The state grain and fertiliser reserve stacks its filled sacks by hand at its depots.
We are going to tender for palletizing robot arms, each on its own pedestal and with a sack gripper; control cabinet and fence are a separate lot.

1. Supply 300 robots a year. The price aim is €32,000 each.
2. Carry 120 kg at the tool flange, gripper included. Our sacks weigh 50 kg; filled, they measure 700 x 450 mm and are 120 to 150 mm thick.
3. Stack 400 sacks an hour, two shifts a day, in dusty sheds.
4. Lay sacks with their centres anywhere from 1.2 to 1.85 m from the robot's turning centre, over 300° round it. The pallet's deck is 150 mm above the floor, and the finished stack is 1.8 m high.
5. Turn any sack by up to 270° either way, and keep it level within 1° under full load.
6. Pick sacks from our present tables, which have 50 mm rollers at 90 mm pitch and are open underneath.
7. If power or air fails, the arm must stay up and the sack must stay held.
8. Stand on 1.1 x 1.1 m of floor, and work under a 3.6 m roof.
9. Weigh no more than 1,400 kg, complete. The depot's truck must be able to lift it without slings; its forks are 100 x 40 mm.
10. Run on 400 V three-phase and 6 bar air. All supply lines must plug in at one place low on the robot.
11. The tool flange follows ISO 9409-1-160-6-M10, so that we can tender for other grippers later.
12. Depot fitters must be able to renew bearings, seals and buffers with ordinary tools, from parts that more than one supplier sells.

# The design

**What the stack asks of the arm**

1. *Heights.* The tines' underside will hang 450 mm below the tool face. They dip 85 mm as they open, so over a neighbour in the top layer the flange must rise to 1,800 + 85 + 450 = 2,335 mm. For the first sack on the deck it sinks to 0.69 m.
2. *Static load.* At full reach, weight and payload ask about 3,500 N m of the lower arm's drive and 2,200 N m of the forearm's (estimates).
3. *Turning load.* The inertia about the waist is about 1,600 kg m², of which the payload gives 120 x 2.45² = 720.

**Keeping the sack level without a motor**

4. *Layout.* Four driven axes: waist, lower arm, forearm and flange. Two links and a triangle keep the wrist level; a third link drives the forearm. A serial arm loses: its forearm motor and reducer, 80 kg, would ride at the elbow and add 80 x 9.81 x 0.945 = 740 N m to the lower arm's drive, and it needs a fifth drive for level. A gantry loses because its posts stand where the trucks pass.
5. *Lengths.* Lower arm 945 mm, forearm 1,035 mm; shoulder and flange each stand 260 mm out. With the arms opened to 155°, the flange reaches 2,453 mm.
6. *Pedestal.* It is 860 mm high. With the base on the floor, the wrist would have to rise 1,835 mm above the shoulder for the top layer, but with the forearm 20° up the arms lift it by 945 + 1,035 x sin 20° = 1,299 mm at most. On the pedestal 975 mm is enough, and the flange reaches 2,190 mm there.
7. *Bowed links.* The crank is 400 mm long. With the arms at 155°, a straight drive link's edge would pass 400 x sin 25° - 39 = 130 mm from the lower arm's centreline, but the hub's radius is 152 mm. The link therefore bows by 103 mm. The levelling link bows by 120 mm, to clear the far motor plate's screws when the arm lies forward. The front link is straight.

**Torque, axis by axis**

8. *Waist.* A 35 N m motor drives through 168 to 1. The hollow reducer limits this to 3,100 N m rated and 7,800 peak, so 105°/s is reached in about 0.4 s. Its own bearings carry the turret. A solid reducer would put the cables in an outside loop with 330° of travel.
9. *Lower arm and forearm.* The same motor sits on both sides of the shoulder, through 159 to 1: 35 x 159 x 0.85 = 4,700 N m rated, 10,800 peak. The reducers are rated 4,900. This covers 3,500 without a balancer, so none is fitted. Twelve M16 screws hold each output; friction carries about 16 kN m.
10. *Drive link.* Near its dead centres the peak gives 10.8 / (0.4 x sin 25°) = 64 kN. On a 78 x 54 mm section with a 30 mm web, the bow makes about 170 MPa of this; the ductile iron's proof stress is 320 MPa.
11. *Flange.* 6 N m through 81 to 1 gives 400 N m. The payload, as a 750 x 600 mm block, has 9 kg m², so this speeds it up at about 40 rad/s², less what the motor's own rotor takes.
12. *Holding.* Every motor has a spring brake. The shoulder's hold 60 x 159 = 9,500 N m.

**Iron where it stands, aluminium where it swings**

13. Turret, lower arm, crank, links and triangle are ductile iron; the base is grey iron. Forearm and wrist housing are A356-T6, because iron with the same walls would weigh 2.6 times as much at the far end.
14. The pivots run on taper roller bearings in pairs: 60 mm bore at the elbow, 50 mm at wrist and crank pin, 35 mm at the other link ends. Lip seals keep the dust out.

**Holding a loose sack**

15. *Tines.* Suction loses on dusty sacks. Eight 20 mm tines a side, at 90 mm pitch, pass between the rollers with 10 mm to spare on each side.
16. *Jaws.* A 63 mm cylinder gives each jaw 1,870 N x 64 mm = 120 N m. Half a sack asks 245 N x 0.12 m = 29 N m, and half the press plate's force at most 295 N x 0.235 m = 69. An end lock in the cylinder holds the jaw shut without air.
17. *Press plate.* Two guided cylinders press it down by up to 100 mm, to keep the sack from sliding along the tines.

**Running past the limits**

18. Polyurethane buffers stop the lower arm and the forearm. A soft steel pin stops the waist: it bends at 49 kN, which is 14.7 kN m at 300 mm radius, and is then renewed. This spares the reducer.

**Lines that turn with the arm**

19. Fifteen lines rise through a 76 mm tube in the waist and twist between two rubber clamps. Six go on to the wrist, in one sleeve from the hub upwards.
20. The gripper's three lines lie like a clock spring between a fixed drum and a fence that turns. The bend has 33 mm radius and rolls 300 x 131/195 = 202° on the drum, so neither leg runs out within ±300°. Towards one end, though, the lines lap over their own clip, which tightens the bend.
21. Connectors and air inlets sit on one plate at the base's rear.

**Making, at 300 a year**

- Castings: sand cast, then milled or bored. Patterns pay at this volume, and the shapes need cores, draft and open pockets.
- Pedestal: sawn tube and laser-cut plate, welded; the base stands on picked shims, so the top needn't be milled.
- Pins, shafts, spacers, covers: turned, with seats and seal lands in one chucking.
- Brackets and covers: laser-cut, bent where needed.
- Gripper: slotted aluminium beams, laser-cut arms, stainless tube tines.
- Rubber clamps: moulded.
- Bought: motors, reducers, bearings, seals, buffers, cylinders, valves, connectors.

**Assembly and service**

1. Weld and paint the pedestal; shim the base and screw it down.
2. Fit the waist reducer and centre gear, lower the turret on, and screw it from below through the pedestal's opening.
3. Hold lower arm and crank between the cheeks; push the reducers in from outside and add their plates. Set the drive link on the crank, then add the motors.
4. Fit forearm, triangle, levelling link, wrist and front link, with their bearings loaded on the bench.
5. Pull in the lines, grease, fit the gripper, and zero each axis with gauge pins.

Shoulder motors come off without dismantling the arm, but it must be propped first, as their brakes hold it. Link bearings are reached under screwed caps; at the forearm's tail the pin comes out first.

**Check against the brief**

1. Volume: the processes suit 300 a year. Price: not costed; quotes must be summed against the €32,000 before we tender. One motor size for three axes, sand castings, no balancer and no fifth drive serve it.
2. Payload 120 kg: met by the drives' ratings, 4,700 N m against 3,500 and 2,200; the castings' fatigue under it must be calculated, and their life is to be tested. The gripper weighs about 49 kg, which leaves 71 for the sack. Room for the sack: met, 528 mm wide and 177 mm high; the combs carry 650 mm of its 700 mm length.
3. 400 an hour: to be tested. Two 100° swings take 2.7 s, four lifts about 3.2 and the jaws 1.0, in all 6.9 s against 9. Two shifts in dust: to be tested. Each swing loads the waist's reducer to 7,800 N m, 2.5 times its rating, so its life must be worked out first; the 2.1 s to spare allow gentler starts.
4. Working area: met. At every height of the stack the flange covers at least 0.96 to 2.06 m; the waist turns 330°. At 1.2 m the corners of the open jaws, about 600 mm out from the flange's axis, still clear the pedestal's, 566 mm out from the waist's.
5. Turning: met by the drive, ±300°; the lines' bend and room over their clip must be worked out. Level: to be tested; the estimate is 0.83° at worst, with the lower arm right back and the forearm up.
6. Tables: met between the rollers. The opening jaws span about 1 m, so their way past the tables' side frames is to be tested; we must ask the buyer for the frames' spacing and height.
7. Failure of power or air: met for arm and jaws: the brakes hold 9,500 N m against 3,500, the end locks 2,140 N x 64 mm = 137 N m against 29. Without air the press plate lets go; a stop gentle enough for the loose sack has yet to be set.
8. Floor: met, 1,000 mm over the feet. Roof: met, 3,184 mm at the highest.
9. Mass: about 1,200 to 1,270 kg, to be weighed. Forks: met for size, two pockets of 112 x 72 mm inside; the pose in which the arm balances on them is still to be found.
10. Supply: met, about 970 mm above the floor; only the site's bonding lead is screwed to the base, apart from the plate.
11. Flange: met for bolt circle, threads, recess, pin's hole and rim. The rim is turned to the standard's 200 mm and its fit, so that tools can centre on it too; 188 mm would be enough for the screws, but would leave such tools 12 mm of play. The gauge for the flange's zero is made to this rim.
12. Service: pivot bearings, seals and stop buffers are catalogue sizes, so their supply is met. The bearings' outer rings are set in retaining compound; drawing them with a depot's tools is to be tested. The reducers' own bearings come with the reducer: will the buyer accept a whole reducer as the spare part? The buffer under the elbow is the same as the one that stops the fold, 50 x 20 mm with an M10 stud; a moulded one would be our own part, which no second supplier sells.

Trade-offs I accept, the first only if the sacks bear it:
- The opening tines dip 85 mm, so beside a laid sack the next one falls up to 150 + 85 + 20 = 255 mm. This stays open: drop tests must show that the sacks bear it, or the jaws must change.
- The controller keeps the angle between the arms within 25 to 155°, so both arms can't reach every end of travel independently.

One weak spot I don't accept: a loaded run into the lower arm's rear stop at more than about 50°/s stretches the levelling link, and if it broke, the load would tip. Before release, longer rear buffers must spare it up to the arm's full 110°/s, which costs some of its 40° backward; the top layer at 1.2 m needs 22 of them.

This need is missed as yet. At 110°/s the arm's motion brings (110/50)² = 4.8 times the energy that it has at 50, so the buffers' stroke and force, their seats on turret and arm, and the arm's new rear end have to be worked out together. The model still shows the shorter rear buffers.

design.py (build123d, millimetres) builds the pieces and their assembly, and ends with product, the parts list, where each made piece names the folder of its shop programs. Its other words: bodies: what moves as one, the first standing still; joins: how the copies of a body hold; joints: a tree, each at 0 in the pose drawn; stops: copies that meet at the end of a range; loops: pins that close a linkage; couples: gears, screws, belts and cables; cables: drawn only; order: each copy with the way it comes from, and how far; show: about six seconds of the product at work; stands: false if it is held, hung or bolted down; mounted: what a wall, door or bench holds; yearly: how many are made in a year; spec: the ratings, loads, sizes and flows of such a product; drives: what moves each axis; tools: tool points with their payload; unit: two parts of one bought reducer or screw; tolerances: datums, sizes and fits that matter, by piece. Part 1 of 5:

FILE: design.py
"""Four-axis palletizing robot for 120 kg, on its pedestal, with a tine gripper for sacks."""

import math
from functools import cache
from itertools import product as grid
from typing import NamedTuple

from build123d import *


# ---------------------------------------------------------------- axes and links
PEDESTAL_HEIGHT = 860
SHOULDER_OUT, SHOULDER_UP = 260, 740
ARM_LENGTH, FOREARM_LENGTH, CRANK_LENGTH = 945, 1035, 400
FOREARM_TILT, FLANGE_TURN = 3.5, 18
LEVEL_PIN = (-260, 147)  # from the shoulder and from the elbow
FRONT_PIN = (345, 234)  # from the elbow and from the wrist pivot
WRIST_OUT, WRIST_DROP = 260, 240

# The ductile iron is EN-GJS-500-7, with 320 MPa proof stress, the grey iron EN-GJL-250, and the A356 is heat treated to T6; the pieces name no grade
DRAFT = 1.5
FIT = 0.03  # taken off pilots, sleeves and spigots: h7 in an H7 seat
NIP = 0.4  # a bearing cover's flange stands so far off its boss, so that its screws clamp the outer rings
GAUGE_PIN = 10  # an axis is at its zero when this pin passes both of its reamed holes
PIN_POSITION = 0.04  # the diameter of the zone in which a pilot and its pin's hole lie
LEAD_IN = 0.8
EDGE_BREAK, CAST_ROUND = 0.5, 2  # on cut edges and on cast ones that a hand meets
CENTRE_HOLE = (5, 4.33)  # 60 degrees, for the lathe's centre
PITCH = {3: 0.5, 4: 0.7, 5: 0.8, 6: 1, 8: 1.25, 10: 1.5, 12: 1.75, 16: 2, 20: 2.5}
TAP_DRILL = {3: 2.5, 4: 3.3, 5: 4.2, 6: 5, 8: 6.8, 10: 8.5, 12: 10.2, 16: 14, 20: 17.5}
HEAD = {3: (5.5, 2.5), 4: (7, 3), 5: (8.5, 4), 6: (10, 5), 8: (13, 6), 10: (16, 8), 12: (18, 10), 16: (24, 14), 20: (30, 17)}  # ISO 4762: head, key
FLIP = Rot(180, 0, 0)
UP = (Align.CENTER, Align.CENTER, Align.MIN)
DOWN = (Align.CENTER, Align.CENTER, Align.MAX)


# ---------------------------------------------------------------- drawing aids
def polar(r, angle):
    return r * math.cos(math.radians(angle)), r * math.sin(math.radians(angle))


def ring(pcd, count, start=0):
    return [polar(pcd / 2, start + 360 * k / count) for k in range(count)]


def corners(x, y):
    return list(grid((-x, x), (-y, y)))


def top(z, x=0, y=0):
    return Pos(x, y, z)


def under(z, x=0, y=0):
    return Pos(x, y, z) * FLIP


def facing(origin, normal, x_dir=(1, 0, 0)):
    return Location(Plane(origin, x_dir, normal))


def outline(*points, plane=Plane.XY):
    """A polygon; a third number rounds that corner."""
    with BuildSketch(plane) as shape:
        Polygon(*[p[:2] for p in points], align=None)
        for p in points:
            if len(p) > 2:
                fillet(shape.vertices().sort_by_distance(p[:2])[0], p[2])
    return shape.sketch


def half_section(*points):
    """Radius and height, for a revolve about Z."""
    return outline(*points, plane=Plane.XZ)


def belt(*wheels):
    """The outline that runs anticlockwise round circles (x, y, r); a negative r makes a hollow corner."""
    runs = []
    for (ax, ay, ar), (bx, by, br) in zip(wheels, wheels[1:] + wheels[:1]):
        way = math.atan2(by - ay, bx - ax) + math.asin((ar - br) / math.hypot(bx - ax, by - ay))
        out = Vector(math.sin(way), -math.cos(way))
        runs.append((Vector(ax, ay) + out * ar, Vector(bx, by) + out * br))
    with BuildSketch() as shape:
        with BuildLine():
            for (start, end), (onward, _) in zip(runs, runs[1:] + runs[:1]):
                Line(start, end)
                TangentArc(end, onward, tangent=end - start)
        make_face()
    return shape.sketch


def disc(x, y, r):
    with BuildSketch() as shape:
        with Locations((x, y)):
            Circle(r)
    return shape.sketch


def panel(x, y, length, width, r, turn=0):
    with BuildSketch() as shape:
        with Locations((x, y)):
            SlotOverall(length, width, turn) if 2 * r == width else RectangleRounded(length, width, r, turn)
    return shape.sketch


def drafted(sketch, z0, z1, r=0, draft=DRAFT):
    """The sketch drawn from z0 to z1 with draft, its far edge rounded."""
    with BuildPart() as block:
        extrude(sketch, abs(z1 - z0), taper=draft)
        if r:
            fillet(block.edges().group_by(Axis.Z)[-1], r)
    return (block.part if z1 > z0 else block.part.mirror(Plane.XY)).moved(Pos(0, 0, z0))


def slab(sketch, low, parting, high, r=0, draft=DRAFT):
    """The same to both sides of a parting plane."""
    return drafted(sketch, parting, high, r, draft).fuse(drafted(sketch, parting, low, r, draft))


def flat_on_top(y):
    with Locations((0, y)):
        Box(1000, 20, 1000, align=(Align.CENTER, Align.MIN, Align.CENTER), mode=Mode.SUBTRACT)


def eased(rows, count):
    """Rows at even steps along x, on curves that pass through the given ones without overshoot."""
    rates = [[(v - u) / (b[0] - a[0]) for u, v in zip(a, b)] for a, b in zip(rows, rows[1:])]
    slopes = [rates[0], *([2 * p * q / (p + q) if p * q > 0 else 0 for p, q in zip(a, b)] for a, b in zip(rates, rates[1:])), rates[-1]]
    for i in range(count):
        x = rows[0][0] + (rows[-1][0] - rows[0][0]) * i / (count - 1)
        k = max(j for j in range(len(rows) - 1) if rows[j][0] <= x)
        h = rows[k + 1][0] - rows[k][0]
        t = (x - rows[k][0]) / h
        yield [(1 + 2 * t) * (1 - t) ** 2 * a + t * (1 - t) ** 2 * h * p + t * t * (3 - 2 * t) * b + t * t * (t - 1) * h * q
               for a, b, p, q in zip(rows[k], rows[k + 1], slopes[k], slopes[k + 1])]


def lofted(rows, parting, count):
    """A smooth body along X through rows (x, y0, y1, z0, z1, corner radius), drafted from z = parting."""
    lean, sections = math.tan(math.radians(DRAFT)), []
    for x, y0, y1, z0, z1, r in eased(rows, count):
        low, high = lean * (parting - z0), lean * (z1 - parting)
        points = (y0, parting), (y0 + low, z0, r), (y1 - low, z0, r), (y1, parting), (y1 - high, z1, r), (y0 + high, z1, r)
        sections.append(outline(*points, plane=Plane.YZ.offset(x)).face().outer_wire())
    return Solid.make_loft(sections)


def arrow_plaque(x, y, length, width, turn):
    """The raised double arrow that shows an axis's two ways."""
    a, b = length / 2, width / 2
    return Pos(x, y) * Rot(0, 0, turn) * outline((a, 0), (a - b, b), (b - a, b), (-a, 0), (b - a, -b), (a - b, -b))


class Holes(NamedTuple):
    """A pattern of holes in a face whose z points out of the metal."""
    face: Location
    spots: list
    d: float
    depth: float
    kind: str = "drill"  # drill, tap, ream, bore (a fit with a lead-in) or spot (a flat floor)
    through: bool = False
    sink: tuple = ()  # a counterbore's diameter and depth, or a countersink's diameter
    fine: float = 0  # the pitch, if it isn't the coarse one

    @property
    def pitch(self):
        return self.fine or PITCH[self.d]

    @property
    def drill(self):
        if self.kind == "ream":
            return round(self.d - (0.2 if self.d < 13 else 0.5), 1)
        return self.d if self.kind != "tap" else round(self.d - self.fine, 1) if self.fine else TAP_DRILL[self.d]

    @property
    def drilled(self):
        return self.depth + (3 * self.pitch if self.kind == "tap" else 2 * (self.kind == "ream")) * (not self.through)

    def at(self, lift=0):
        return [self.face * Pos(x, y, lift) for x, y in self.spots]

    def threads(self):
        return [thread(False, self.d, self.pitch, a.position, b.position) for a, b in zip(self.at(), self.at(-self.depth))]

    def cutter(self):
        r, core = self.d / 2, (self.d if self.kind == "ream" and self.d < 13 else self.drill) / 2
        if len(self.sink) == 2:
            mouth = [(self.sink[0] / 2, 0), (self.sink[0] / 2, -self.sink[1]), (r, -self.sink[1])]
        else:
            cone = self.sink[0] / 2 - r if self.sink else LEAD_IN * (self.kind == "bore")
            mouth = [(r + cone, 0), (r, -cone)] if cone else [(r, 0)]
        if self.through or self.kind in ("bore", "spot"):
            floor = [(r, -self.depth), (0, -self.depth)]
        else:
            floor = [(r, -self.depth), (core, -self.depth)] * (core < r) + [(core, -self.drilled), (0, -self.drilled - 0.6 * core)]
        return Solid.revolve(half_section((0, 0), *mouth, *floor).face(), 360, Axis.Z)


def thread(male, d, pitch, start, end):
    return {"male": male, "d": d, "pitch": pitch, "from": [round(v, 3) for v in start], "to": [round(v, 3) for v in end]}


def cut_holes(*patterns):
    for holes in patterns:
        cutter = holes.cutter()
        add([cutter.moved(place) for place in holes.at()], mode=Mode.SUBTRACT)


def face_at(piece, place):
    """The piece's flat face in the plane of a place, nearest to its origin."""
    plane = Plane(place)
    return piece.faces().filter_by(plane).filter_by(lambda f: abs(plane.to_local_coords(f.center()).Z) < 0.01).sort_by_distance(place.position)[0]


def break_rims(piece, *places):
    """Chamfers the rims of flat faces; each place is a face's middle, with z out of the metal."""
    for place in places:
        rim = face_at(piece.part, place).outer_wire().edges()
        if len(rim) > 1:
            chamfer(rim, EDGE_BREAK)
        else:
            inner, outer = rim[0].radius - EDGE_BREAK, rim[0].radius + EDGE_BREAK
            revolve(place * half_section((inner, 0), (outer, 0), (outer, inner - outer)), Axis.Z.located(place), mode=Mode.SUBTRACT)


def turned(section, *patterns):
    """A round piece from its half section, with its holes."""
    with BuildPart() as piece:
        revolve(half_section(*section), Axis.Z)
        cut_holes(*patterns)
    return piece.part


def broken(*points, c=0.5):
    """A half section whose corners marked with a third value are chamfered."""
    out = []
    for before, p, after in zip(points[-1:] + points[:-1], points, points[1:] + points[:1]):
        size = (c if p[2] is True else p[2]) if len(p) > 2 else 0
        out += [tuple(a + (b - a) * size / math.dist(p[:2], q[:2]) for a, b in zip(p[:2], q)) for q in (before, after)] if size else [p]
    return out


def bush_section(bore, outside, z0, z1, c=0.5):
    return broken((bore / 2, z0, c), (outside / 2, z0, c), (outside / 2, z1, c), (bore / 2, z1, c))


# ---------------------------------------------------------------- pedestal
PEDESTAL_WIDTH, PEDESTAL_TOP, PEDESTAL_OPENING = 800, 20, 360
LEG, LEG_WALL, LEG_CORNER = 120, 6, 12
FOOT, FOOT_THICK, ANCHOR_HOLE, ANCHOR_AT = 320, 15, 18, 120  # for M16 floor anchors
GUSSET_THICK, TOP_GUSSET, FOOT_GUSSET, GUSSET_TOE, GUSSET_INSET = 8, (170, 170), (90, 110), 10, 16
LEG_LENGTH = PEDESTAL_HEIGHT - PEDESTAL_TOP - FOOT_THICK
LEG_AT = (PEDESTAL_WIDTH - LEG) / 2
BASE_BOLTS = corners(232, 292) + corners(315, 210)
BASE_DOWELS, BASE_DOWEL, BASE_DOWEL_IN = [(-275, -252), (275, -252)], (16, 30), 18  # a round pin and a diamond pin
DIAMOND_PRESS = {8: 0.028, 10: 0.028, 16: 0.035}  # on a diamond pin's shank, s6
DIAMOND_PLAY = 0.08  # off its head, whose lands then let its hole lie 0.16 nearer to the pilot or round pin, or further
BASE_SHIM = (21, 60, 0.5)  # bore, outside, thickness; each is picked by feeler gauge at a trial fit, so that the base isn't strained on the welded top
PEDESTAL_HOLES = [Holes(top(PEDESTAL_TOP), BASE_BOLTS, 20, PEDESTAL_TOP, "tap", True), Holes(top(PEDESTAL_TOP), BASE_DOWELS, BASE_DOWEL[0], PEDESTAL_TOP, "ream", True)]


def make_pedestal_top():
    with BuildPart() as plate:
        with BuildSketch():
            RectangleRounded(PEDESTAL_WIDTH, PEDESTAL_WIDTH, LEG_CORNER)
            Circle(PEDESTAL_OPENING / 2, mode=Mode.SUBTRACT)  # the waist's screws are driven from below
        extrude(amount=PEDESTAL_TOP)
        break_rims(plate, top(PEDESTAL_TOP), under(0))
        cut_holes(*PEDESTAL_HOLES)
    return plate.part


def square_tube(width, height, wall, r, length):
    with BuildPart() as tube:
        with BuildSketch():
            RectangleRounded(width, height, r)
            RectangleRounded(width - 2 * wall, height - 2 * wall, r - wall, mode=Mode.SUBTRACT)
        extrude(amount=length)
    return tube.part


def make_pedestal_leg():
    return square_tube(LEG, LEG, LEG_WALL, LEG_CORNER, LEG_LENGTH)


def make_pedestal_foot():
    with BuildPart() as plate:
        with BuildSketch():
            RectangleRounded(FOOT, FOOT, 10)
            with Locations((0, 0), *corners(ANCHOR_AT, ANCHOR_AT)):  # the middle one vents the leg
                Circle(ANCHOR_HOLE / 2, mode=Mode.SUBTRACT)
        extrude(amount=FOOT_THICK)
        break_rims(plate, top(FOOT_THICK))
    return plate.part


def gusset(along, up):
    with BuildPart() as plate:
        extrude(outline((0, 0), (along, 0), (along, GUSSET_TOE), (GUSSET_TOE, up), (0, up)), GUSSET_THICK)
    return plate.part


def make_top_gusset():
    return gusset(*TOP_GUSSET)


def make_foot_gusset():
    return gusset(*FOOT_GUSSET)


# ---------------------------------------------------------------- base; z = 0 on the pedestal
BASE_FLANGE, BASE_CORNER, BASE_PARTING, BASE_DECK, BASE_TOP = (720, 690), 90, 8, 38, 238
BASE_PAD_FROM = 182
BASE_CONE = [(0, 20), (309, 20), (309, BASE_DECK - 1), (297, BASE_DECK + 2, 6), (294, 62, 25), (225, 205, 30), (224, BASE_TOP), (0, BASE_TOP)]
BASE_ROOM = [(0, -10), (285, -10), (282, 57, 15), (212, 198, 8), (186, 198), (186, BASE_TOP + 10), (0, BASE_TOP + 10)]
BOX_REAR, BOX_TOP, BOX_WALL = -457, 210, 12
BOX_SIDE = [(-100, 165), (-325, 165, 20), (-362, 205, 12)]
REAR_WINDOW, REAR_MIDDLE = (340, 140), 108
HATCH, HATCH_OUT, HATCH_MIDDLE, HATCH_WINDOW = (256, 140), 347, 78, (212, 96)
STOP_BLOCK, STOP_BLOCK_TOP = (-284, 0, 148, 96, 8), BOX_TOP + 25  # the turret's stop pin meets its flanks at 167 degrees each way
ZERO_POST, ZERO_POST_TOP, WAIST_ZERO_AT = (-255, 0, 42, 48, 8), 298, 252  # takes A1's gauge pin
WAIST_PILOT, WAIST_CASE_SCREWS = 380, ring(424, 16, 11.25)
HATCH_SCREWS = corners(116, 58)
REAR_SCREWS = list(grid((-186, 0, 186), (-84, 84)))
HATCH_FACES = [facing((0, side * HATCH_OUT, HATCH_MIDDLE), (0, side, 0), (-side, 0, 0)) for side in (-1, 1)]
REAR_FACE = facing((BOX_REAR, 0, REAR_MIDDLE), (-1, 0, 0), (0, -1, 0))
BASE_SPOT = BASE_DECK - 6
BASE_EARTH = (-275, 252)  # for the site's bonding lead
BASE_HOLES = {
    "bolts": Holes(top(BASE_DECK), BASE_BOLTS, 22, BASE_DECK, through=True),
    "spots": Holes(top(BASE_DECK), BASE_BOLTS, 42, BASE_DECK - BASE_SPOT, "spot"),
    "dowels": Holes(under(0), [(x, -y) for x, y in BASE_DOWELS], BASE_DOWEL[0], BASE_DECK, "ream", True, sink=(18,)),
    "pilot": Holes(top(BASE_TOP), [(0, 0)], WAIST_PILOT, 46, "bore", True),
    "case": Holes(top(BASE_TOP), WAIST_CASE_SCREWS, 12, 25, "tap"),
    "near": Holes(HATCH_FACES[0], HATCH_SCREWS, 6, 12, "tap"),
    "far": Holes(HATCH_FACES[1], HATCH_SCREWS, 6, 12, "tap"),
    "rear": Holes(REAR_FACE, REAR_SCREWS, 6, 12, "tap"),
    "zero": Holes(top(ZERO_POST_TOP), [(-WAIST_ZERO_AT, 0)], GAUGE_PIN, 15, "ream"),
    "earth": Holes(top(BASE_DECK), [BASE_EARTH], 6, 12, "tap")}


def box_plan(inset, rear):
    side = [(p[0] - inset / 2, p[1] - inset, *p[2:]) for p in BOX_SIDE] + [(rear, BOX_SIDE[-1][1] - inset)]
    return outline(*side, *[(p[0], -p[1], *p[2:]) for p in side[::-1]])


@cache
def base_skin(stock=0):
    """Flange, cone, connector box and hatches; stock is left on the faces that are milled."""
    half_x, half_y = BASE_FLANGE[0] / 2, BASE_FLANGE[1] / 2
    with BuildPart() as skin:
        add(drafted(panel(0, 0, *BASE_FLANGE, BASE_CORNER), BASE_PARTING, BASE_DECK, 4))
        pad = drafted(outline((BASE_PAD_FROM, BASE_PAD_FROM, 10), (half_x, BASE_PAD_FROM), (half_x, half_y, BASE_CORNER), (BASE_PAD_FROM, half_y)), BASE_PARTING, -stock)
        add([side.rotate(Axis.Z, turn) for side in (pad, pad.mirror(Plane.XZ)) for turn in (0, 180)])
        revolve(half_section(*[(p[0], p[1] + stock * (p[1] == BASE_TOP), *p[2:]) for p in BASE_CONE]), Axis.Z)
        add(drafted(box_plan(0, BOX_REAR - 30), BASE_PARTING, BOX_TOP, 8, 1))
        add(drafted(panel(0, 0, HATCH[0] + 6, 2 * HATCH_OUT + 80, 10), BASE_PARTING, BASE_PARTING + HATCH[1], 6, 1))
        add(drafted(panel(*STOP_BLOCK), BOX_TOP - 2, STOP_BLOCK_TOP, 3))
        add(drafted(panel(*ZERO_POST), STOP_BLOCK_TOP, ZERO_POST_TOP, 3))
        with Locations(REAR_FACE, *HATCH_FACES):
            Box(500, 300, 60, align=UP, mode=Mode.SUBTRACT)
    return skin.part


@cache
def base_room():
    with BuildPart() as room:
        revolve(half_section(*BASE_ROOM), Axis.Z)
        extrude(Pos(0, 0, BASE_PARTING + BOX_WALL) * box_plan(BOX_WALL + 3, BOX_REAR + 22), BOX_TOP - BASE_PARTING - 2 * BOX_WALL - 2)
        extrude(REAR_FACE * Pos(0, 0, 10) * panel(0, 0, *REAR_WINDOW, 20), -40)
        extrude(HATCH_FACES[0] * Pos(0, 0, 10) * panel(0, 0, *HATCH_WINDOW, 16), -2 * HATCH_OUT - 20)
    return room.part


def make_base():
    with BuildPart() as base:
        add(base_skin())
        add(base_room(), mode=Mode.SUBTRACT)
        cut_holes(*BASE_HOLES.values())
    return base.part


COVER, COVER_THICK = (252, 136), 2
REAR_PLATE, REAR_THICK = (396, 192), 6
SOCKETS, SOCKET_CUTOUT, SOCKET_SCREWS = [(-95, 35), (-95, -35)], (82, 36), corners(51.5, 16)  # Han 16B bulkhead housings
AIR_INLETS, EARTH_STUD = [(15, 35), (15, -5)], (15, -45)
BOARD, BOARD_THICK, BOARD_AT, BOARD_SCREWS, BOARD_STANDOFF, BOARD_PLUG = (90, 70), 1.6, (105, 0), corners(39, 29), 10, (-33, 10)
CELL_HOLDERS, HOLDER_PEGS = [(-12, 12), (-12, -12)], [(2.75, 6), (49.25, -6)]  # AA holders, from the plus pin
BULKHEAD_HOLE = 16.5
COLLAR, COLLAR_THICK, COLLAR_SCREWS = 134, 17, ring(114, 2)  # draws a harness clamp tight
RELIEF_THICK, RELIEF_AT, RELIEF_POSTS, RELIEF_OUT = 6, (-22, 0), [p[::-1] for p in COLLAR_SCREWS], 140  # holds a harness clamp, so that A1's twist doesn't reach the contacts
REAR_PLATE_HOLES = {
    "sockets": Holes(top(REAR_THICK), [(x + u, y + v) for x, y in SOCKETS for u, v in SOCKET_SCREWS], 4, REAR_THICK, "tap", True),
    "board": Holes(top(REAR_THICK), [(BOARD_AT[0] + u, BOARD_AT[1] + v) for u, v in BOARD_SCREWS], 3, REAR_THICK, "tap", True),
    "earth": Holes(top(REAR_THICK), [EARTH_STUD], 6, REAR_THICK, "tap", True)}


def make_hatch_cover():
    with BuildPart() as cover:
        with BuildSketch():
            RectangleRounded(*COVER, 3)
            with Locations(*HATCH_SCREWS):
                Circle(6.6 / 2, mode=Mode.SUBTRACT)
        extrude(amount=COVER_THICK)
    return cover.part


def make_connector_plate():
    with BuildPart() as plate:
        with BuildSketch():
            RectangleRounded(*REAR_PLATE, 5)
            with Locations(*REAR_SCREWS):
                Circle(6.6 / 2, mode=Mode.SUBTRACT)
            with Locations(*SOCKETS):
                RectangleRounded(*SOCKET_CUTOUT, 2, mode=Mode.SUBTRACT)
            with Locations(*AIR_INLETS):
                Circle(BULKHEAD_HOLE / 2, mode=Mode.SUBTRACT)
            with Locations(RELIEF_AT), Locations(*RELIEF_POSTS):
                Circle(9 / 2, mode=Mode.SUBTRACT)
        extrude(amount=REAR_THICK)
        break_rims(plate, top(REAR_THICK))
        cut_holes(*REAR_PLATE_HOLES.values())
    return plate.part


def make_relief_plate():
    with BuildPart() as plate:
        with BuildSketch():
            Circle(COLLAR / 2)
            Circle(TUBE_BORE / 2, mode=Mode.SUBTRACT)
            with Locations(*RELIEF_POSTS):
                Circle(9 / 2, mode=Mode.SUBTRACT)
        extrude(amount=RELIEF_THICK)
    return plate.part


def make_battery_board():  # keeps the encoders counting while the power is off
    with BuildPart() as board:
        with BuildSketch():
            Rectangle(*BOARD)
            with Locations(*BOARD_SCREWS):
                Circle(3.2 / 2, mode=Mode.SUBTRACT)
            with Locations(*CELL_HOLDERS), Locations(*HOLDER_PEGS):
                Circle(2.6 / 2, mode=Mode.SUBTRACT)
        extrude(amount=BOARD_THICK)
    return board.part


# ---------------------------------------------------------------- servo motors; z = 0 on the flange, the shaft points to -z
class Motor(NamedTuple):
    frame: float
    flange: float
    length: float
    cap: tuple  # the encoder's cap: diameter, height
    pilot: float
    pcd: float
    hole: float
    notch: float  # the corners are cut back for the screws
    shaft: tuple  # diameter, length
    key: tuple  # width, height over the axis, length
    end_thread: float
    sockets: tuple  # the power, brake and encoder sockets: height, stand-off, thread, turn about the shaft


BIG = Motor(180, 18, 280, (112, 48), 114.3, 200, 13.5, 34, (35, 79), (10, 20.5, 45), 8, ((160, 40, 28, 0), (235, 12, 16, 0), (304, 12, 16, 0)))
SMALL = Motor(130, 12, 160, (84, 36), 110, 145, 9, 24, (22, 57), (6, 13.5, 32), 6, ((70, 12, 23, 0), (125, 12, 16, 0), (178, 12, 16, 90)))  # its encoder's socket is turned out of the forearm's way
KEY_FROM, HUB_FROM = 10, 7  # under the flange
SOCKET_LENGTH = 12
MOTOR_SEAM = (0.74, 1.5, 1)  # between stator and brake housing: place along the length, width, depth


def motor_sockets(m):
    """Where the plugs seat; z points away from the motor."""
    return [Rot(0, 0, turn) * facing((-m.frame / 2 - out, 0, z), (-1, 0, 0), (0, 0, -1)) for z, out, _, turn in m.sockets]


def motor_socket(m, k):
    _, out, d, _ = m.sockets[k]
    with Locations(motor_sockets(m)[k]):
        Box(d + 14, d + 14, out + (m.frame - m.cap[0]) / 2 * (k == 2) + 4, align=DOWN)
        Cylinder(d / 2, SOCKET_LENGTH, align=UP)


def motor_stator(m):
    half = m.frame / 2
    with BuildPart() as stator:
        extrude(panel(0, 0, m.frame, m.frame, 14), m.flange)
        Cylinder((m.pilot - FIT) / 2, 3.2, align=DOWN)
        with BuildSketch(Plane.XY.offset(m.flange)):
            Rectangle(m.frame, m.frame)
            with Locations(*corners(half, half)):
                RectangleRounded(2 * m.notch, 2 * m.notch, 8, mode=Mode.SUBTRACT)
            with PolarLocations(half, 4), GridLocations(0, (m.frame - 2 * m.notch) / 6, 1, 5):
                Rectangle(4, 5, mode=Mode.SUBTRACT)  # cooling grooves
        extrude(amount=m.length - m.flange)
        with BuildSketch(Plane.XY.offset(MOTOR_SEAM[0] * m.length)):
            Rectangle(m.frame, m.frame)
            Rectangle(m.frame - 2 * MOTOR_SEAM[2], m.frame - 2 * MOTOR_SEAM[2], mode=Mode.SUBTRACT)
        extrude(amount=MOTOR_SEAM[1], mode=Mode.SUBTRACT)
        motor_socket(m, 0)
        motor_socket(m, 1)
        shaft, gap, brake = m.shaft[0] / 2 + 2.55, 0.27 * m.frame, 0.33 * m.frame
        revolve(half_section((0, -4), (shaft, -4), (shaft, 28), (gap, 28), (gap, 0.72 * m.length), (shaft, 0.72 * m.length),
                             (shaft, 0.8 * m.length), (brake, 0.8 * m.length), (brake, m.length), (0, m.length)), Axis.Z, mode=Mode.SUBTRACT)
        cut_holes(Holes(top(m.flange), ring(m.pcd, 4, 45), m.hole, m.flange, through=True))
    return stator.part


def motor_shaft_hole(m):
    return Holes(under(-m.shaft[1]), [(0, 0)], m.end_thread, 2.5 * m.end_thread, "tap")


def motor_rotor(m):
    r, magnets = (m.shaft[0] - FIT) / 2, 0.27 * m.frame - 1
    with BuildPart() as rotor:
        revolve(half_section(*broken((0, -m.shaft[1]), (r, -m.shaft[1], 1), (r, -4), (r + 2.5, -4), (r + 2.5, 28.05), (magnets, 28.05), (magnets, 0.72 * m.length - 0.05),
                                     (r + 2.5, 0.72 * m.length - 0.05), (r + 2.5, m.length - 2), (5, m.length - 2), (5, m.length + 16), (0, m.length + 16))), Axis.Z)
        extrude(facing((0, 0, -KEY_FROM - m.key[2] / 2), (1, 0, 0), (0, 0, 1)) * panel(0, 0, m.key[2], m.key[0], m.key[0] / 2), m.key[1])
        cut_holes(motor_shaft_hole(m))
    return rotor.part


def motor_brake(m):
    return turned(bush_section(m.shaft[0] + 5.2, 0.66 * m.frame, 0.8 * m.length, m.length))


def motor_encoder(m):
    with BuildPart() as encoder:
        with Locations(top(m.length)):
            Cylinder(m.cap[0] / 2 + 6, 3, align=UP)
            Cylinder(m.cap[0] / 2, m.cap[1], align=UP)
        fillet(encoder.edges().group_by(Axis.Z)[-1], 5)
        with Locations(top(m.length + 8)), PolarLocations(m.cap[0] / 2, 19, -135, 285):
            Box(8, 5, m.cap[1], align=UP, mode=Mode.SUBTRACT)  # ribs
        motor_socket(m, 2)
        with Locations(top(m.length)):
            Cylinder(5.1, 18, align=UP, mode=Mode.SUBTRACT)
    return encoder.part


PLUG_BEND, PLUG_REACH = 1.6, 1.5  # in diameters of its thread


def angled_plug(d):
    """Angled plug with a coupling ring; its cable leaves along +x."""
    with BuildPart() as plug:
        Cylinder(d / 2 + 4, SOCKET_LENGTH + 6, align=UP)
        Cylinder(d / 2 + 1, (PLUG_BEND + 0.6) * d, align=UP)
        with Locations(facing((0, 0, PLUG_BEND * d), (1, 0, 0), (0, 1, 0))):
            Cylinder(0.42 * d, PLUG_REACH * d, align=UP)
        Cylinder(d / 2, SOCKET_LENGTH + 1, align=UP, mode=Mode.SUBTRACT)
    return plug.part


def keyway_length(m):
    return KEY_FROM + m.key[2] + 2 - HUB_FROM


def keyway(m, mouth):
    """The way for the motor's key, in a hub that sits on its shaft."""
    with Locations(top(mouth)):
        Box(m.key[1] + 0.3, m.key[0], keyway_length(m), align=(Align.MIN, Align.CENTER, Align.MAX), mode=Mode.SUBTRACT)


# ---------------------------------------------------------------- waist drive; z = 0 on the base's top
WAIST_CASE, WAIST_CASE_TOP, WAIST_NOTCH = 456, 67, (48, 19)
WAIST_OUTPUT, WAIST_OUTPUT_LOW, WAIST_OUTPUT_TOP = 350, -50, 75
WAIST_OUTPUT_SCREWS = ring(310, 9, 20)
WAIST_SLEEVE, WAIST_SLEEVE_BORE, WAIST_SLEEVE_LOW = 150, 96, -30
WAIST_REDUCTION = 35.61
MODULE, PINION_TEETH, GEAR_TEETH, BACKLASH = 2.5, 21, 99, 0.1
GEAR_LOW, GEAR_HUB, GEAR_WIDTH, GEAR_BORE, GEAR_SCREWS = 77, 12, 25, 104, ring(126, 6)  # the hub lifts the teeth over the turret's sealing face
GEAR_HEIGHT = GEAR_HUB + GEAR_WIDTH
WAIST_MOTOR_ANGLE = 240
WAIST_MOTOR_AT = polar(MODULE * (PINION_TEETH + GEAR_TEETH) / 2, WAIST_MOTOR_ANGLE)
WAIST_MOTOR_UP = 252
TUBE, TUBE_BORE, TUBE_FLANGE, TUBE_FLANGE_THICK, TUBE_LENGTH, TUBE_SCREWS = 90, 76, 130, 6, 202, ring(112, 4, 45)
TUBE_RINGS, WAIST_RING, O_RING_CORD, O_RING_GROOVE = (180, 10), 272, 3, (2.4, 4.15)
WAIST_SLEEVE_HOLES = Holes(top(GEAR_LOW), GEAR_SCREWS, 8, 18, "tap")
WAIST_TUBE_HOLES = Holes(under(WAIST_OUTPUT_LOW), TUBE_SCREWS, 6, 12, "tap")
# Grease passes from the gear room down the crankshafts' three bores to the room of the discs. The lowest port lies under that, over the pedestal's opening.
WAIST_DISCS, WAIST_CRANKS = 260, Holes(top(WAIST_OUTPUT_TOP), ring(220, 3, 60), 30, 36, through=True)
WAIST_DRAIN = Holes(under(WAIST_OUTPUT_LOW), [(110, 0)], 12, WAIST_SLEEVE_LOW - WAIST_OUTPUT_LOW, "tap", True, fine=1.5)
GEAR_HOLES = [Holes(top(GEAR_HEIGHT), GEAR_SCREWS, 9, GEAR_HEIGHT, through=True, sink=(14, 11))]
TUBE_HOLES = [Holes(under(-TUBE_FLANGE_THICK), TUBE_SCREWS, 6.6, TUBE_FLANGE_THICK, through=True)]


def main_bearing(r, low, high, play):
    a, b = low + (high - low) / 4, high - (high - low) / 4
    return [(r + play, low), (r + play, a + play), (0.95 * r + play, a + play), (0.95 * r + play, b - play), (r + play, b - play), (r + play, high)]


def ring_groove(r, z):
    return [(r, z - O_RING_GROOVE[1] / 2), (r - O_RING_GROOVE[0], z - O_RING_GROOVE[1] / 2), (r - O_RING_GROOVE[0], z + O_RING_GROOVE[1] / 2), (r, z + O_RING_GROOVE[1] / 2)]


def make_waist_reducer_case():
    pilot = (WAIST_PILOT - FIT) / 2
    with BuildPart() as case:
        revolve(half_section(*broken((WAIST_CASE / 2, WAIST_CASE_TOP, 1), (WAIST_CASE / 2, 0, 2), (pilot, 0), (pilot, -44, 1), *main_bearing(WAIST_OUTPUT / 2, -44, WAIST_CASE_TOP, 0.05))), Axis.Z)
        with Locations(top(WAIST_CASE_TOP)), PolarLocations(WAIST_CASE / 2, 16, 11.25):
            Box(56, *WAIST_NOTCH, align=DOWN, mode=Mode.SUBTRACT)
        cut_holes(Holes(top(WAIST_CASE_TOP), WAIST_CASE_SCREWS, 13.5, WAIST_CASE_TOP, through=True))
    return case.part


def make_waist_reducer_output():
    r, pilot = WAIST_OUTPUT / 2, (WAIST_OUTPUT - FIT) / 2
    section = broken((TUBE / 2, WAIST_OUTPUT_LOW, 1), (r, WAIST_OUTPUT_LOW, 1), *main_bearing(r, -44, WAIST_CASE_TOP, 0)[1:], (pilot, WAIST_CASE_TOP), (pilot, WAIST_OUTPUT_TOP, 1),
                     *[p[::-1] for p in ring_groove(WAIST_OUTPUT_TOP, (WAIST_RING + O_RING_CORD) / 2)[::-1]],
                     (WAIST_SLEEVE / 2 + 0.05, WAIST_OUTPUT_TOP), (WAIST_SLEEVE / 2 + 0.05, 40.05), (WAIST_DISCS / 2, 40.05), (WAIST_DISCS / 2, WAIST_SLEEVE_LOW - 0.05), (TUBE / 2, WAIST_SLEEVE_LOW - 0.05))
    return turned(section, WAIST_TUBE_HOLES, WAIST_CRANKS, WAIST_DRAIN, Holes(under(WAIST_OUTPUT_LOW), [(x, -y) for x, y in WAIST_OUTPUT_SCREWS], 17.5, WAIST_OUTPUT_TOP - WAIST_OUTPUT_LOW, through=True, sink=(26, 10)))


def make_waist_reducer_input():
    r, bore, pilot = WAIST_SLEEVE / 2, WAIST_SLEEVE_BORE / 2, (GEAR_BORE - FIT) / 2
    return turned(broken((bore, WAIST_SLEEVE_LOW), (r + 10, WAIST_SLEEVE_LOW), (r + 10, 40), (r, 40), (r, GEAR_LOW), (pilot, GEAR_LOW), (pilot, GEAR_LOW + 8, 1), (bore, GEAR_LOW + 8)), WAIST_SLEEVE_HOLES)


def involute_teeth(teeth):
    """A spur gear's outline, 20 degrees pressure angle, with a tooth on +x."""
    pitch = MODULE * teeth / 2
    base, tip, root = pitch * math.cos(math.radians(20)), pitch + MODULE, pitch - 1.25 * MODULE
    involute = lambda r: math.sqrt(max((r / base) ** 2 - 1, 0)) - math.acos(min(base / r, 1))
    half = lambda r: math.degrees((math.pi * MODULE / 2 - BACKLASH) / (2 * pitch) + involute(pitch) - involute(r))
    radii = [max(base, root) + (tip - max(base, root)) * t for t in (0, 0.15, 0.4, 0.7, 1)]
    with BuildSketch() as gear:
        with BuildLine():
            for k in range(teeth):
                a, b = 360 * k / teeth, 360 * (k + 1) / teeth
                for side in (-1, 1):
                    Spline(*[polar(r, a + side * half(r)) for r in radii])
                    if root < base:
                        Line(polar(root, a + side * half(base)), polar(base, a + side * half(base)))
                ThreePointArc(polar(tip, a - half(tip)), polar(tip, a), polar(tip, a + half(tip)))
                ThreePointArc(polar(root, a + half(root)), polar(root, (a + b) / 2), polar(root, b - half(root)))
        make_face()
    return gear.sketch


GEAR_TIP, PINION_TIP = MODULE * (GEAR_TEETH + 2), MODULE * (PINION_TEETH + 2)
GEAR_SECTION = broken((GEAR_BORE / 2, 0, 1), (WAIST_SLEEVE / 2, 0, 1), (WAIST_SLEEVE / 2, GEAR_HUB), (GEAR_TIP / 2, GEAR_HUB), (GEAR_TIP / 2, GEAR_HEIGHT), (GEAR_BORE / 2, GEAR_HEIGHT, 1))


def tooth_gaps(teeth, width):
    with BuildPart() as gaps:
        with BuildSketch():
            Circle(MODULE * (teeth + 3) / 2)
            add(involute_teeth(teeth), mode=Mode.SUBTRACT)
        extrude(amount=width)
    return gaps.part


def make_centre_gear():
    with BuildPart() as gear:
        revolve(half_section(*GEAR_SECTION), Axis.Z)
        add(tooth_gaps(GEAR_TEETH, GEAR_WIDTH).moved(top(GEAR_HUB)), mode=Mode.SUBTRACT)
        cut_holes(*GEAR_HOLES)
    return gear.part


# The pinion stands on z = 0. It runs in a ball bearing next to its teeth; its hub is keyed to the motor's shaft and runs in the gland's seal.
PINION_LOW = GEAR_LOW + GEAR_HUB - 1
PINION_WIDTH, PINION_NECK, PINION_HUB, PINION_HUB_FROM, PINION_COLLAR = 27, 44, 60, 47, (67, 5)
PINION_BEARING, PINION_BEARING_AT = (60, 95, 18), 53  # 6012; its outer ring floats, as the motor holds the shaft endwise
CIRCLIP, CIRCLIP_GROOVE = (2, 5.8, 7.4), (57, 2.15)  # DIN 471: thickness, width, lugs
PINION_SHOULDER = PINION_BEARING_AT + PINION_BEARING[2]
PINION_SHAFT_END = WAIST_MOTOR_UP - BIG.shaft[1] - PINION_LOW
PINION_LENGTH = PINION_SHAFT_END + BIG.shaft[1] - HUB_FROM
PINION_SCREW_SEAT = PINION_SHAFT_END - 46
KEYWAY_END, KEYWAY_RELIEF = PINION_LENGTH - keyway_length(BIG), (43, 6)  # the slotting tool runs out in this groove
PINION_SECTION = broken((7, 0), (PINION_TIP / 2, 0), (PINION_TIP / 2, PINION_WIDTH), (PINION_NECK / 2, PINION_WIDTH), (PINION_NECK / 2, PINION_HUB_FROM), (PINION_HUB / 2, PINION_HUB_FROM, 0.5),
                        (PINION_HUB / 2, PINION_SHOULDER), (PINION_COLLAR[0] / 2, PINION_SHOULDER), (PINION_COLLAR[0] / 2, PINION_SHOULDER + PINION_COLLAR[1], 0.5), (PINION_HUB / 2, PINION_SHOULDER + PINION_COLLAR[1]),
                        (PINION_HUB / 2, PINION_LENGTH, 1.5), (BIG.shaft[0] / 2, PINION_LENGTH, LEAD_IN), (BIG.shaft[0] / 2, PINION_SHAFT_END), (4.5, PINION_SHAFT_END), (4.5, PINION_SCREW_SEAT), (7, PINION_SCREW_SEAT))


def make_waist_pinion():
    with BuildPart() as pinion:
        revolve(half_section(*PINION_SECTION), Axis.Z)
        add(tooth_gaps(PINION_TEETH, PINION_WIDTH), mode=Mode.SUBTRACT)
        with BuildSketch(Plane.XY.offset(PINION_BEARING_AT)):
            Circle(PINION_HUB / 2)
            Circle(CIRCLIP_GROOVE[0] / 2, mode=Mode.SUBTRACT)
        extrude(amount=-CIRCLIP_GROOVE[1], mode=Mode.SUBTRACT)
        with Locations(top(KEYWAY_END)):
            Cylinder(KEYWAY_RELIEF[0] / 2, KEYWAY_RELIEF[1], align=DOWN, mode=Mode.SUBTRACT)
        keyway(BIG, PINION_LENGTH)
    return pinion.part


# The gland closes the bearing's bore; z = 0 on the motor's flange, whose spigot keeps it in.
WAIST_SEAL, WAIST_SEAL_DEPTH = (60, 80, 8), 28
PINION_GLAND, PINION_GLAND_DEPTH, PINION_GLAND_TOP, PINION_GLAND_RING, PINION_GLAND_LIP = 100, 32, 3.3, 18, 70
PINION_GLAND_SECTION = broken((PINION_GLAND_LIP / 2, -PINION_GLAND_DEPTH, 0.5), ((PINION_GLAND - FIT) / 2, -PINION_GLAND_DEPTH, 0.5), *ring_groove((PINION_GLAND - FIT) / 2, -PINION_GLAND_RING),
                              ((PINION_GLAND - FIT) / 2, -PINION_GLAND_TOP, 0.5), (WAIST_SEAL[1] / 2, -PINION_GLAND_TOP, LEAD_IN), (WAIST_SEAL[1] / 2, -WAIST_SEAL_DEPTH), (PINION_GLAND_LIP / 2, -WAIST_SEAL_DEPTH))


def make_pinion_gland():
    return turned(PINION_GLAND_SECTION)


TUBE_SECTION = broken((TUBE_BORE / 2, -TUBE_FLANGE_THICK, 2), (TUBE_FLANGE / 2, -TUBE_FLANGE_THICK, 0.5), (TUBE_FLANGE / 2, 0), ((TUBE - 2 * FIT) / 2, 0),
                      *[p for z in sorted(TUBE_RINGS) for p in ring_groove(TUBE / 2 - FIT, z)], ((TUBE - 2 * FIT) / 2, TUBE_LENGTH, 1.5), (TUBE_BORE / 2, TUBE_LENGTH, 2))


def make_cable_tube():
    return turned(TUBE_SECTION, *TUBE_HOLES)


# Each axis's cables keep their lanes in the tube: power, brake, encoder; for A4 also the gripper's cable and two hoses.
LANES = [[(-27, 0), (-25, -13), (-25, 13)], [(6, -25), (-7, -23), (19, -20)], [(6, 25), (-7, 23), (19, 20)], [(0, 6), (12, 6), (-12, 6), (-12, -6), (0, -6), (12, -6)]]
STRANDS = [(12, 6, 7)] * 3 + [(10, 6, 7, 8, 8, 8)]
SLEEVE, SLEEVE_LANES = 28, [(0, -7), (1, 1.5), (5.7, 6.2), (-7.8, -1.5), (-4.8, 6.3), (7.8, -1.5)]  # A4's six lines go up the arm in one braided sleeve
BUNDLE = 17  # the gripper's two hoses and its cable, in a clip
CLIP_BAND, CLIP_WALL, CLIP_LEGS, CLIP_SCREW = 20, 3, 2.5, 11  # rubber-lined clips, DIN 3016; the M8 screw stands so far from the bundle
# A split gland grips the sleeve where it passes a cast wall; z = 0 on that wall
ENTRY, ENTRY_THICK, ENTRY_COLLAR, ENTRY_WINDOW, ENTRY_SCREWS = (94, 52, 10), 8, (42, 16), (56, 40, 12), [(-38, 0), (38, 0)]
# A harness clamp is a rubber cone. Its collar is screwed down to metal and wedges it shut on every line; z = 0 on the seat
CLAMP_CONE, CLAMP_HEIGHT, CLAMP_SQUEEZE, CLAMP_GRIP = (92, 82), 14, 3, 0.5  # the room in the collar; the rubber is so much wider, and its holes so much narrower than the lines
COLLAR_SECTION = broken((CLAMP_CONE[0] / 2, 0), (COLLAR / 2, 0, 0.5), (COLLAR / 2, COLLAR_THICK, 1), (TUBE_BORE / 2, COLLAR_THICK, 1.5), (TUBE_BORE / 2, CLAMP_HEIGHT), (CLAMP_CONE[1] / 2, CLAMP_HEIGHT))
COLLAR_HOLES = [Holes(top(COLLAR_THICK), COLLAR_SCREWS, 9, COLLAR_THICK, through=True)]


def make_harness_clamp():  # one grips the cables over the tube's mouth and one in the base, so that they twist between the two; it is slit to each hole at fitting
    foot, head = ((d + CLAMP_SQUEEZE) / 2 for d in CLAMP_CONE)
    with BuildPart() as clamp:
        revolve(half_section((0, 0), (foot, 0), (head, CLAMP_HEIGHT), (0, CLAMP_HEIGHT)), Axis.Z)
        for lane, d in zip(sum(LANES, []), sum(STRANDS, ())):
            with Locations(lane):
                Hole((d - CLAMP_GRIP) / 2)
    return clamp.part


def make_clamp_collar():
    return turned(COLLAR_SECTION, *COLLAR_HOLES)


# ---------------------------------------------------------------- link pivots; z = 0 in the middle of the bearing eye, the cap at +z
class Taper(NamedTuple):
    """A taper roller bearing: bore, outside, width in all, width of the outer ring, and the least bore that clears its cage."""
    d: float
    outside: float
    width: float
    cup: float
    cage: float


LINK_BEARING, ELBOW_BEARING, WRIST_BEARING = Taper(35, 62, 18, 14, 59), Taper(60, 95, 23, 17.5, 91), Taper(50, 80, 20, 15.5, 77)
CAGE_ROOM = 5  # deep, beside an outer ring
EYE_HALF, CARRIER, PIVOT_GAP, SHORT_SPACER = 31, 36, 3, 6
PIN_COLLAR, LINK_SEAL = 45, (45, 58, 7)
LINK_CAP, LINK_CAP_THICK, LINK_CAP_SCREWS = 90, 5, ring(76, 4, 45)
END_WASHER, END_WASHER_THICK = 50, 8
SHIM = (12, 18, 0.5)  # between pin and end washer; its thickness is picked to set the bearings' preload
CUP_END, CONE_END = SHORT_SPACER / 2 + LINK_BEARING.cup, SHORT_SPACER / 2 + LINK_BEARING.width
CARRIER_FACE = -EYE_HALF - PIVOT_GAP
CARRIER_BACK = CARRIER_FACE - CARRIER
LINK_SEAL_AT = EYE_HALF - 1
TAIL_HALF, TAIL_GAP, TAIL_SEAT, TAIL_RECESS, TAIL_HEAD, TAIL_HEAD_SCREWS = 74, 39, 64, 70, (68, 6), ring(57, 6)
TAIL_END = TAIL_SEAT + 1.5  # the tail pin's head is screwed to the near ear; its sleeve floats in the far ear and stands proud, so that the end washer clamps only the bearings


def eye_holes(x, y, middle=0, bearing=LINK_BEARING, seal=LINK_SEAL, screws=LINK_CAP_SCREWS):
    """The bearing seat, the cage's room, the seal seat and the cap's screws of an eye."""
    face, depth = top(middle + EYE_HALF, x, y), EYE_HALF + SHORT_SPACER / 2 + bearing.cup
    return [Holes(face, [(0, 0)], bearing.outside, depth, "bore"), Holes(face, [(0, 0)], bearing.cage, depth + CAGE_ROOM, "bore"), Holes(face, [(0, 0)], seal[1], 2 * EYE_HALF, "bore", True), Holes(face, screws, 5, 13, "tap")]


def end_washer_section(d):
    return broken((5.5, 0), (d / 2, 0, 0.5), (d / 2, END_WASHER_THICK, 1), (11.2, END_WASHER_THICK), (5.5, END_WASHER_THICK - 5.7))


def cap_rim(bearing, flange):
    """From the spigot that bears on the outer ring to the flange's top."""
    r, low = (bearing.outside - FIT) / 2, SHORT_SPACER / 2 + bearing.cup
    return [(bearing.cage / 2, low), (r, low, 0.3), (r, EYE_HALF + NIP), (flange / 2, EYE_HALF + NIP), (flange / 2, EYE_HALF + LINK_CAP_THICK, 0.5)]


def link_cap_section(bearing, flange, roof):
    cage_end, inside = SHORT_SPACER / 2 + bearing.cup + CAGE_ROOM, bearing.outside / 2 - 3
    return broken((0, roof), (inside, roof), (inside, cage_end), (bearing.cage / 2, cage_end), *cap_rim(bearing, flange), (0, EYE_HALF + LINK_CAP_THICK))


def link_cap_holes(screws):
    return [Holes(top(EYE_HALF + LINK_CAP_THICK), screws, 5.5, LINK_CAP_THICK, through=True, sink=(11.2,))]


def pin_hole(x, y, face):
    return Holes(top(face, x, y), [(0, 0)], LINK_BEARING.d, CARRIER, "bore", True)


JOURNAL = (LINK_BEARING.d - 0.01) / 2
LINK_PIN_SECTION = broken((0, CARRIER_BACK + 0.5), (JOURNAL, CARRIER_BACK + 0.5, 1), (JOURNAL, CARRIER_FACE), (PIN_COLLAR / 2, CARRIER_FACE, 0.5), (PIN_COLLAR / 2, -CONE_END, 1.5),
                          (JOURNAL, -CONE_END), (JOURNAL, CONE_END - SHIM[2], 1), (0, CONE_END - SHIM[2]))

LINK_PIN_HOLES = [Holes(top(CONE_END - SHIM[2]), [(0, 0)], 10, 20, "tap"), Holes(under(CARRIER_BACK + 0.5), [(0, 0)], 10, 20, "tap")]
TAIL_PIN_SECTION = broken((0, SHIM[2] - TAIL_END), (JOURNAL, SHIM[2] - TAIL_END, 1), (JOURNAL, CONE_END), ((PIN_COLLAR - FIT) / 2, CONE_END, 1.5), ((PIN_COLLAR - FIT) / 2, TAIL_SEAT),
                          (TAIL_HEAD[0] / 2, TAIL_SEAT, 0.5), (TAIL_HEAD[0] / 2, TAIL_SEAT + TAIL_HEAD[1], 1), (0, TAIL_SEAT + TAIL_HEAD[1]))
TAIL_PIN_HOLES = [Holes(under(SHIM[2] - TAIL_END), [(0, 0)], 10, 20, "tap"), Holes(top(TAIL_SEAT + TAIL_HEAD[1]), TAIL_HEAD_SCREWS, 5.5, TAIL_HEAD[1], through=True)]
TAIL_SLEEVE_SECTION = bush_section(LINK_BEARING.d, PIN_COLLAR - FIT, -TAIL_END, -CONE_END, LEAD_IN)
END_WASHER_SECTION = end_washer_section(END_WASHER)
LINK_SPACER_SECTION = bush_section(54, LINK_BEARING.outside - 0.1, -SHORT_SPACER / 2, SHORT_SPACER / 2)
LINK_CAP_SECTION = link_cap_section(LINK_BEARING, LINK_CAP, EYE_HALF)
LINK_GLAND_SECTION = broken((25, LINK_SEAL_AT), (LINK_SEAL[1] / 2, LINK_SEAL_AT), (LINK_SEAL[1] / 2, CUP_END + CAGE_ROOM), (LINK_BEARING.cage / 2, CUP_END + CAGE_ROOM - 1), *cap_rim(LINK_BEARING, LINK_CAP), (25, EYE_HALF + LINK_CAP_THICK, 0.5))
LINK_CAP_HOLES = link_cap_holes(LINK_CAP_SCREWS)

# The crank's pin carries all of A3's torque, up to 64 kN: it has the wrist's bearings, and is pressed through the crank and screwed to it by its head.
CRANK_BEARING, CRANK_SEAL, CRANK_WASHER, CRANK_CAP, CRANK_CAP_SCREWS = WRIST_BEARING, (60, 72, 7), 62, 108, ring(95, 4, 45)
CRANK_SHANK, CRANK_PRESS, CRANK_BACK, CRANK_HEAD, CRANK_HEAD_SCREWS = 62, 0.04, 92, (92, 8), ring(78, 4, 45)
CRANK_CONE_END = SHORT_SPACER / 2 + CRANK_BEARING.width
CRANK_JOURNAL, CRANK_SEAT = (CRANK_BEARING.d - 0.01) / 2, (CRANK_SHANK + CRANK_PRESS) / 2
CRANK_PIN_SECTION = broken((0, -CRANK_BACK - CRANK_HEAD[1]), (CRANK_HEAD[0] / 2, -CRANK_BACK - CRANK_HEAD[1], 1), (CRANK_HEAD[0] / 2, -CRANK_BACK, 0.5), (CRANK_SEAT, -CRANK_BACK), (CRANK_SEAT, CARRIER_FACE),
                           (CRANK_SEAL[0] / 2, CARRIER_FACE + 2), (CRANK_SEAL[0] / 2, -CRANK_CONE_END, 1), (CRANK_JOURNAL, -CRANK_CONE_END), (CRANK_JOURNAL, CRANK_CONE_END - SHIM[2], 1), (0, CRANK_CONE_END - SHIM[2]))
CRANK_PIN_HOLES = [Holes(top(CRANK_CONE_END - SHIM[2]), [(0, 0)], 10, 20, "tap"), Holes(under(-CRANK_BACK - CRANK_HEAD[1]), CRANK_HEAD_SCREWS, 6.6, CRANK_HEAD[1], through=True)]
CRANK_SPACER_SECTION = bush_section(CRANK_BEARING.outside - 10, CRANK_BEARING.outside - 0.1, -SHORT_SPACER / 2, SHORT_SPACER / 2)
CRANK_CAP_SECTION, CRANK_CAP_HOLES = link_cap_section(CRANK_BEARING, CRANK_CAP, EYE_HALF + 1), link_cap_holes(CRANK_CAP_SCREWS)


def make_crank_pin():
    return turned(CRANK_PIN_SECTION, *CRANK_PIN_HOLES)


def make_crank_spacer():
    return turned(CRANK_SPACER_SECTION)


def make_crank_washer():
    return turned(end_washer_section(CRANK_WASHER))


def make_crank_cap():
    return turned(CRANK_CAP_SECTION, *CRANK_CAP_HOLES)


def make_link_pin():
    return turned(LINK_PIN_SECTION, *LINK_PIN_HOLES)


def make_tail_pin():
    return turned(TAIL_PIN_SECTION, *TAIL_PIN_HOLES)


def make_tail_sleeve():
    return turned(TAIL_SLEEVE_SECTION)


def make_end_washer():
    return turned(END_WASHER_SECTION)


def make_link_spacer():
    return turned(LINK_SPACER_SECTION)


def make_link_cap():
    return turned(LINK_CAP_SECTION, *LINK_CAP_HOLES)


def make_link_gland():
    return turned(LINK_GLAND_SECTION, *LINK_CAP_HOLES)


# ---------------------------------------------------------------- turret; x forward, y up from the shoulder line, z toward the near side
TURRET_PILOT = 5
TURRET_LOW = BASE_TOP + WAIST_OUTPUT_TOP - TURRET_PILOT  # its underside, over the pedestal
WAIST = facing((-SHOULDER_OUT, TURRET_LOW - SHOULDER_UP, 0), (0, 1, 0))  # the waist axis, z up from the underside
TURRET_DISC = [(0, 0), (240, 0), (240, 52, 8), (213, 55, 3), (211, 73, 6), (0, 80)]
CHEEK_IN, CHEEK_OUT = 150, 228
CHEEK = ((0, 0, 196), (-262, -310, -50), (-266, -390, 20), (-60, -385, 20), (55, -300, 72))  # its rear edge sweeps out into the disc
CHEEK_POCKET, CHEEK_POCKET_DEPTH = ((-160, -168, 16), (-164, -330, 16), (35, -310, 38), (76, -216, 14), (0, 0, -200)), 16
CHEEK_HOLLOW, CHEEK_HOLLOW_DEPTH = ((-166, -132, 14), (-180, -332, 14), (62, -330, 16), (122, -176, 14), (0, 0, -186)), 36  # on the inner faces
NEAR_HOLLOW = (*CHEEK_HOLLOW[:2], (14, -330, 16), (16, -204, 14), CHEEK_HOLLOW[4])  # ends behind the buffers' tie, whose loaded end stands on the full cheek
DISC_HOLLOW = [(186, -1), (228, -1), (226, 38, 6), (200, 40), (198, 58, 4), (188, 58, 4)]
CHEEK_WINDOW = (-44, -304, 100, 56, 28)
TURRET_FLOOR = -350
ZERO_LUG, ZERO_LUG_SPAN, ZERO_LUG_HOLE = (12, 205, 52, 74, 6), (CHEEK_IN, 195), (12, 224)
ZERO_LUG_FLAT = 240
CRANK_ZERO_AT = 176  # A3's gauge pin passes the far cheek level with the shoulder
ARM_BUFFER, SHOULDER_BUFFER, CRANK_BUFFER = (50, 20, 10, 16), (100, 80, 12, 25), (80, 60, 12, 20)  # diameter, height, thread, length of its stud
# A2's stops are drawn in the lower arm's x and y, turned to the angles at which it meets them. A tie between the cheeks carries the front buffer and the heel's; a lug on the near cheek meets the arm's small one.
# The front buffer takes the loaded arm at full speed, with its fall; the links are free over its travel. The rear ones don't yet: a loaded run into them
# at more than about 50 degrees a second stretches the levelling link, so longer ones must take their place before release
FRONT_STOP, FRONT_BUFFER_AT = Rot(0, 0, 90 - 86.5), (150, -152 - SHOULDER_BUFFER[1], 50)
STOP_TIE, STOP_SEAT = ((50, 0, 8), (50, -70, 8), (104, -70, 10), (138, 0, 6)), ((96, 0), (96, -66), (202, -16, 6), (202, 0, 3))  # under the buffer's foot
# At 41 degrees backward, a heel on the arm's hub meets a buffer like the crank's, which lies under the hub; its seat is drawn along the heel's face
HEEL_TURN, HEEL_AT, HEEL_HALF = 129, (194, 30, 43), CRANK_BUFFER[0] / 2 + 2
HEEL_STOP = Rot(0, 0, 90 + 41 + HEEL_TURN) * Pos(HEEL_AT) * Pos(0, CRANK_BUFFER[1])
HEEL_SEAT = ((-42, 0, 4), (42, 0, 4), (80, 32), (24, 48), (-42, 22, 6))
REAR_STOP, REAR_BUFFER_AT, STOP_LUG_END = Rot(0, 0, 90 + 44), (150, 88, 118), 90  # the small buffer joins in for the end of the travel; it sits next to the cheek, so that the lug is short
STOP_LUG, STOP_LUG_ROOT = ((116, REAR_BUFFER_AT[1] + ARM_BUFFER[1], 4), (184, REAR_BUFFER_AT[1] + ARM_BUFFER[1], 4), (150, 146, 30), (70, 184, 10), (58, 156, 6)), 24
# A3's upper stop is drawn along the crank, turned to where it meets its buffer with the forearm 21 degrees up; y points down. The buffer stands on a strut and takes 630 J in 21 mm, which is 4.3 degrees
CRANK_STOP, CRANK_PAD, CRANK_PAD_AT = Rot(0, 0, 180 + 21), (84, 30, 6), (280, 76, -86)
CRANK_BUFFER_FACE = CRANK_STOP * facing((CRANK_PAD_AT[0], CRANK_PAD_AT[1] + CRANK_BUFFER[1], CRANK_PAD_AT[2]), (0, -1, 0))
CRANK_STRUT, CRANK_STRUT_FROM = ((-42, 0, 4), (42, 0, 4), (42, 18, 6), (15, 32, 12), (15, 142), (-15, 142), (-15, 32, 12), (-42, 18, 6)), -70
# With the forearm 121 degrees down, a horn of the crank meets a like buffer, whose seat stands on the tie; it is drawn along the horn's face
HORN_TURN, HORN_PAD_AT = 100, 200
HORN_STOP = Rot(0, 0, 180 - 121 - HORN_TURN) * Pos(HORN_PAD_AT, -CRANK_BUFFER[1])
HORN_SEAT, HORN_SEAT_ROOT = ((42, 0, 4), (-42, 0, 4), (-42, -22, 6), (12, -78), (62, -26)), (*CHEEK_HOLLOW[3][:2], 26)
# A1's stop pin is soft and is made to bend: at 49 kN, which is 14.7 kN m on the axis, so that it holds the drive's peak and spares the reducer. It takes the 2.7 kJ
# of rated load, reach and speed in 34 degrees of bend, 11 of the axis, and is then renewed. A set screw in its groove keeps it in its socket
WAIST_STOP_AT, WAIST_STOP_ROOT, STOP_PIN, STOP_PIN_IN, STOP_GROOVE, STOP_GROOVE_AT = 300, 18, (40, 180), 68, (36, 9), 38
STOP_BOSS_FRONT, STOP_BOSS_TOP, STOP_BOSS_HALF = WAIST_STOP_AT + 44, WAIST_STOP_ROOT + STOP_PIN_IN + 10, 50
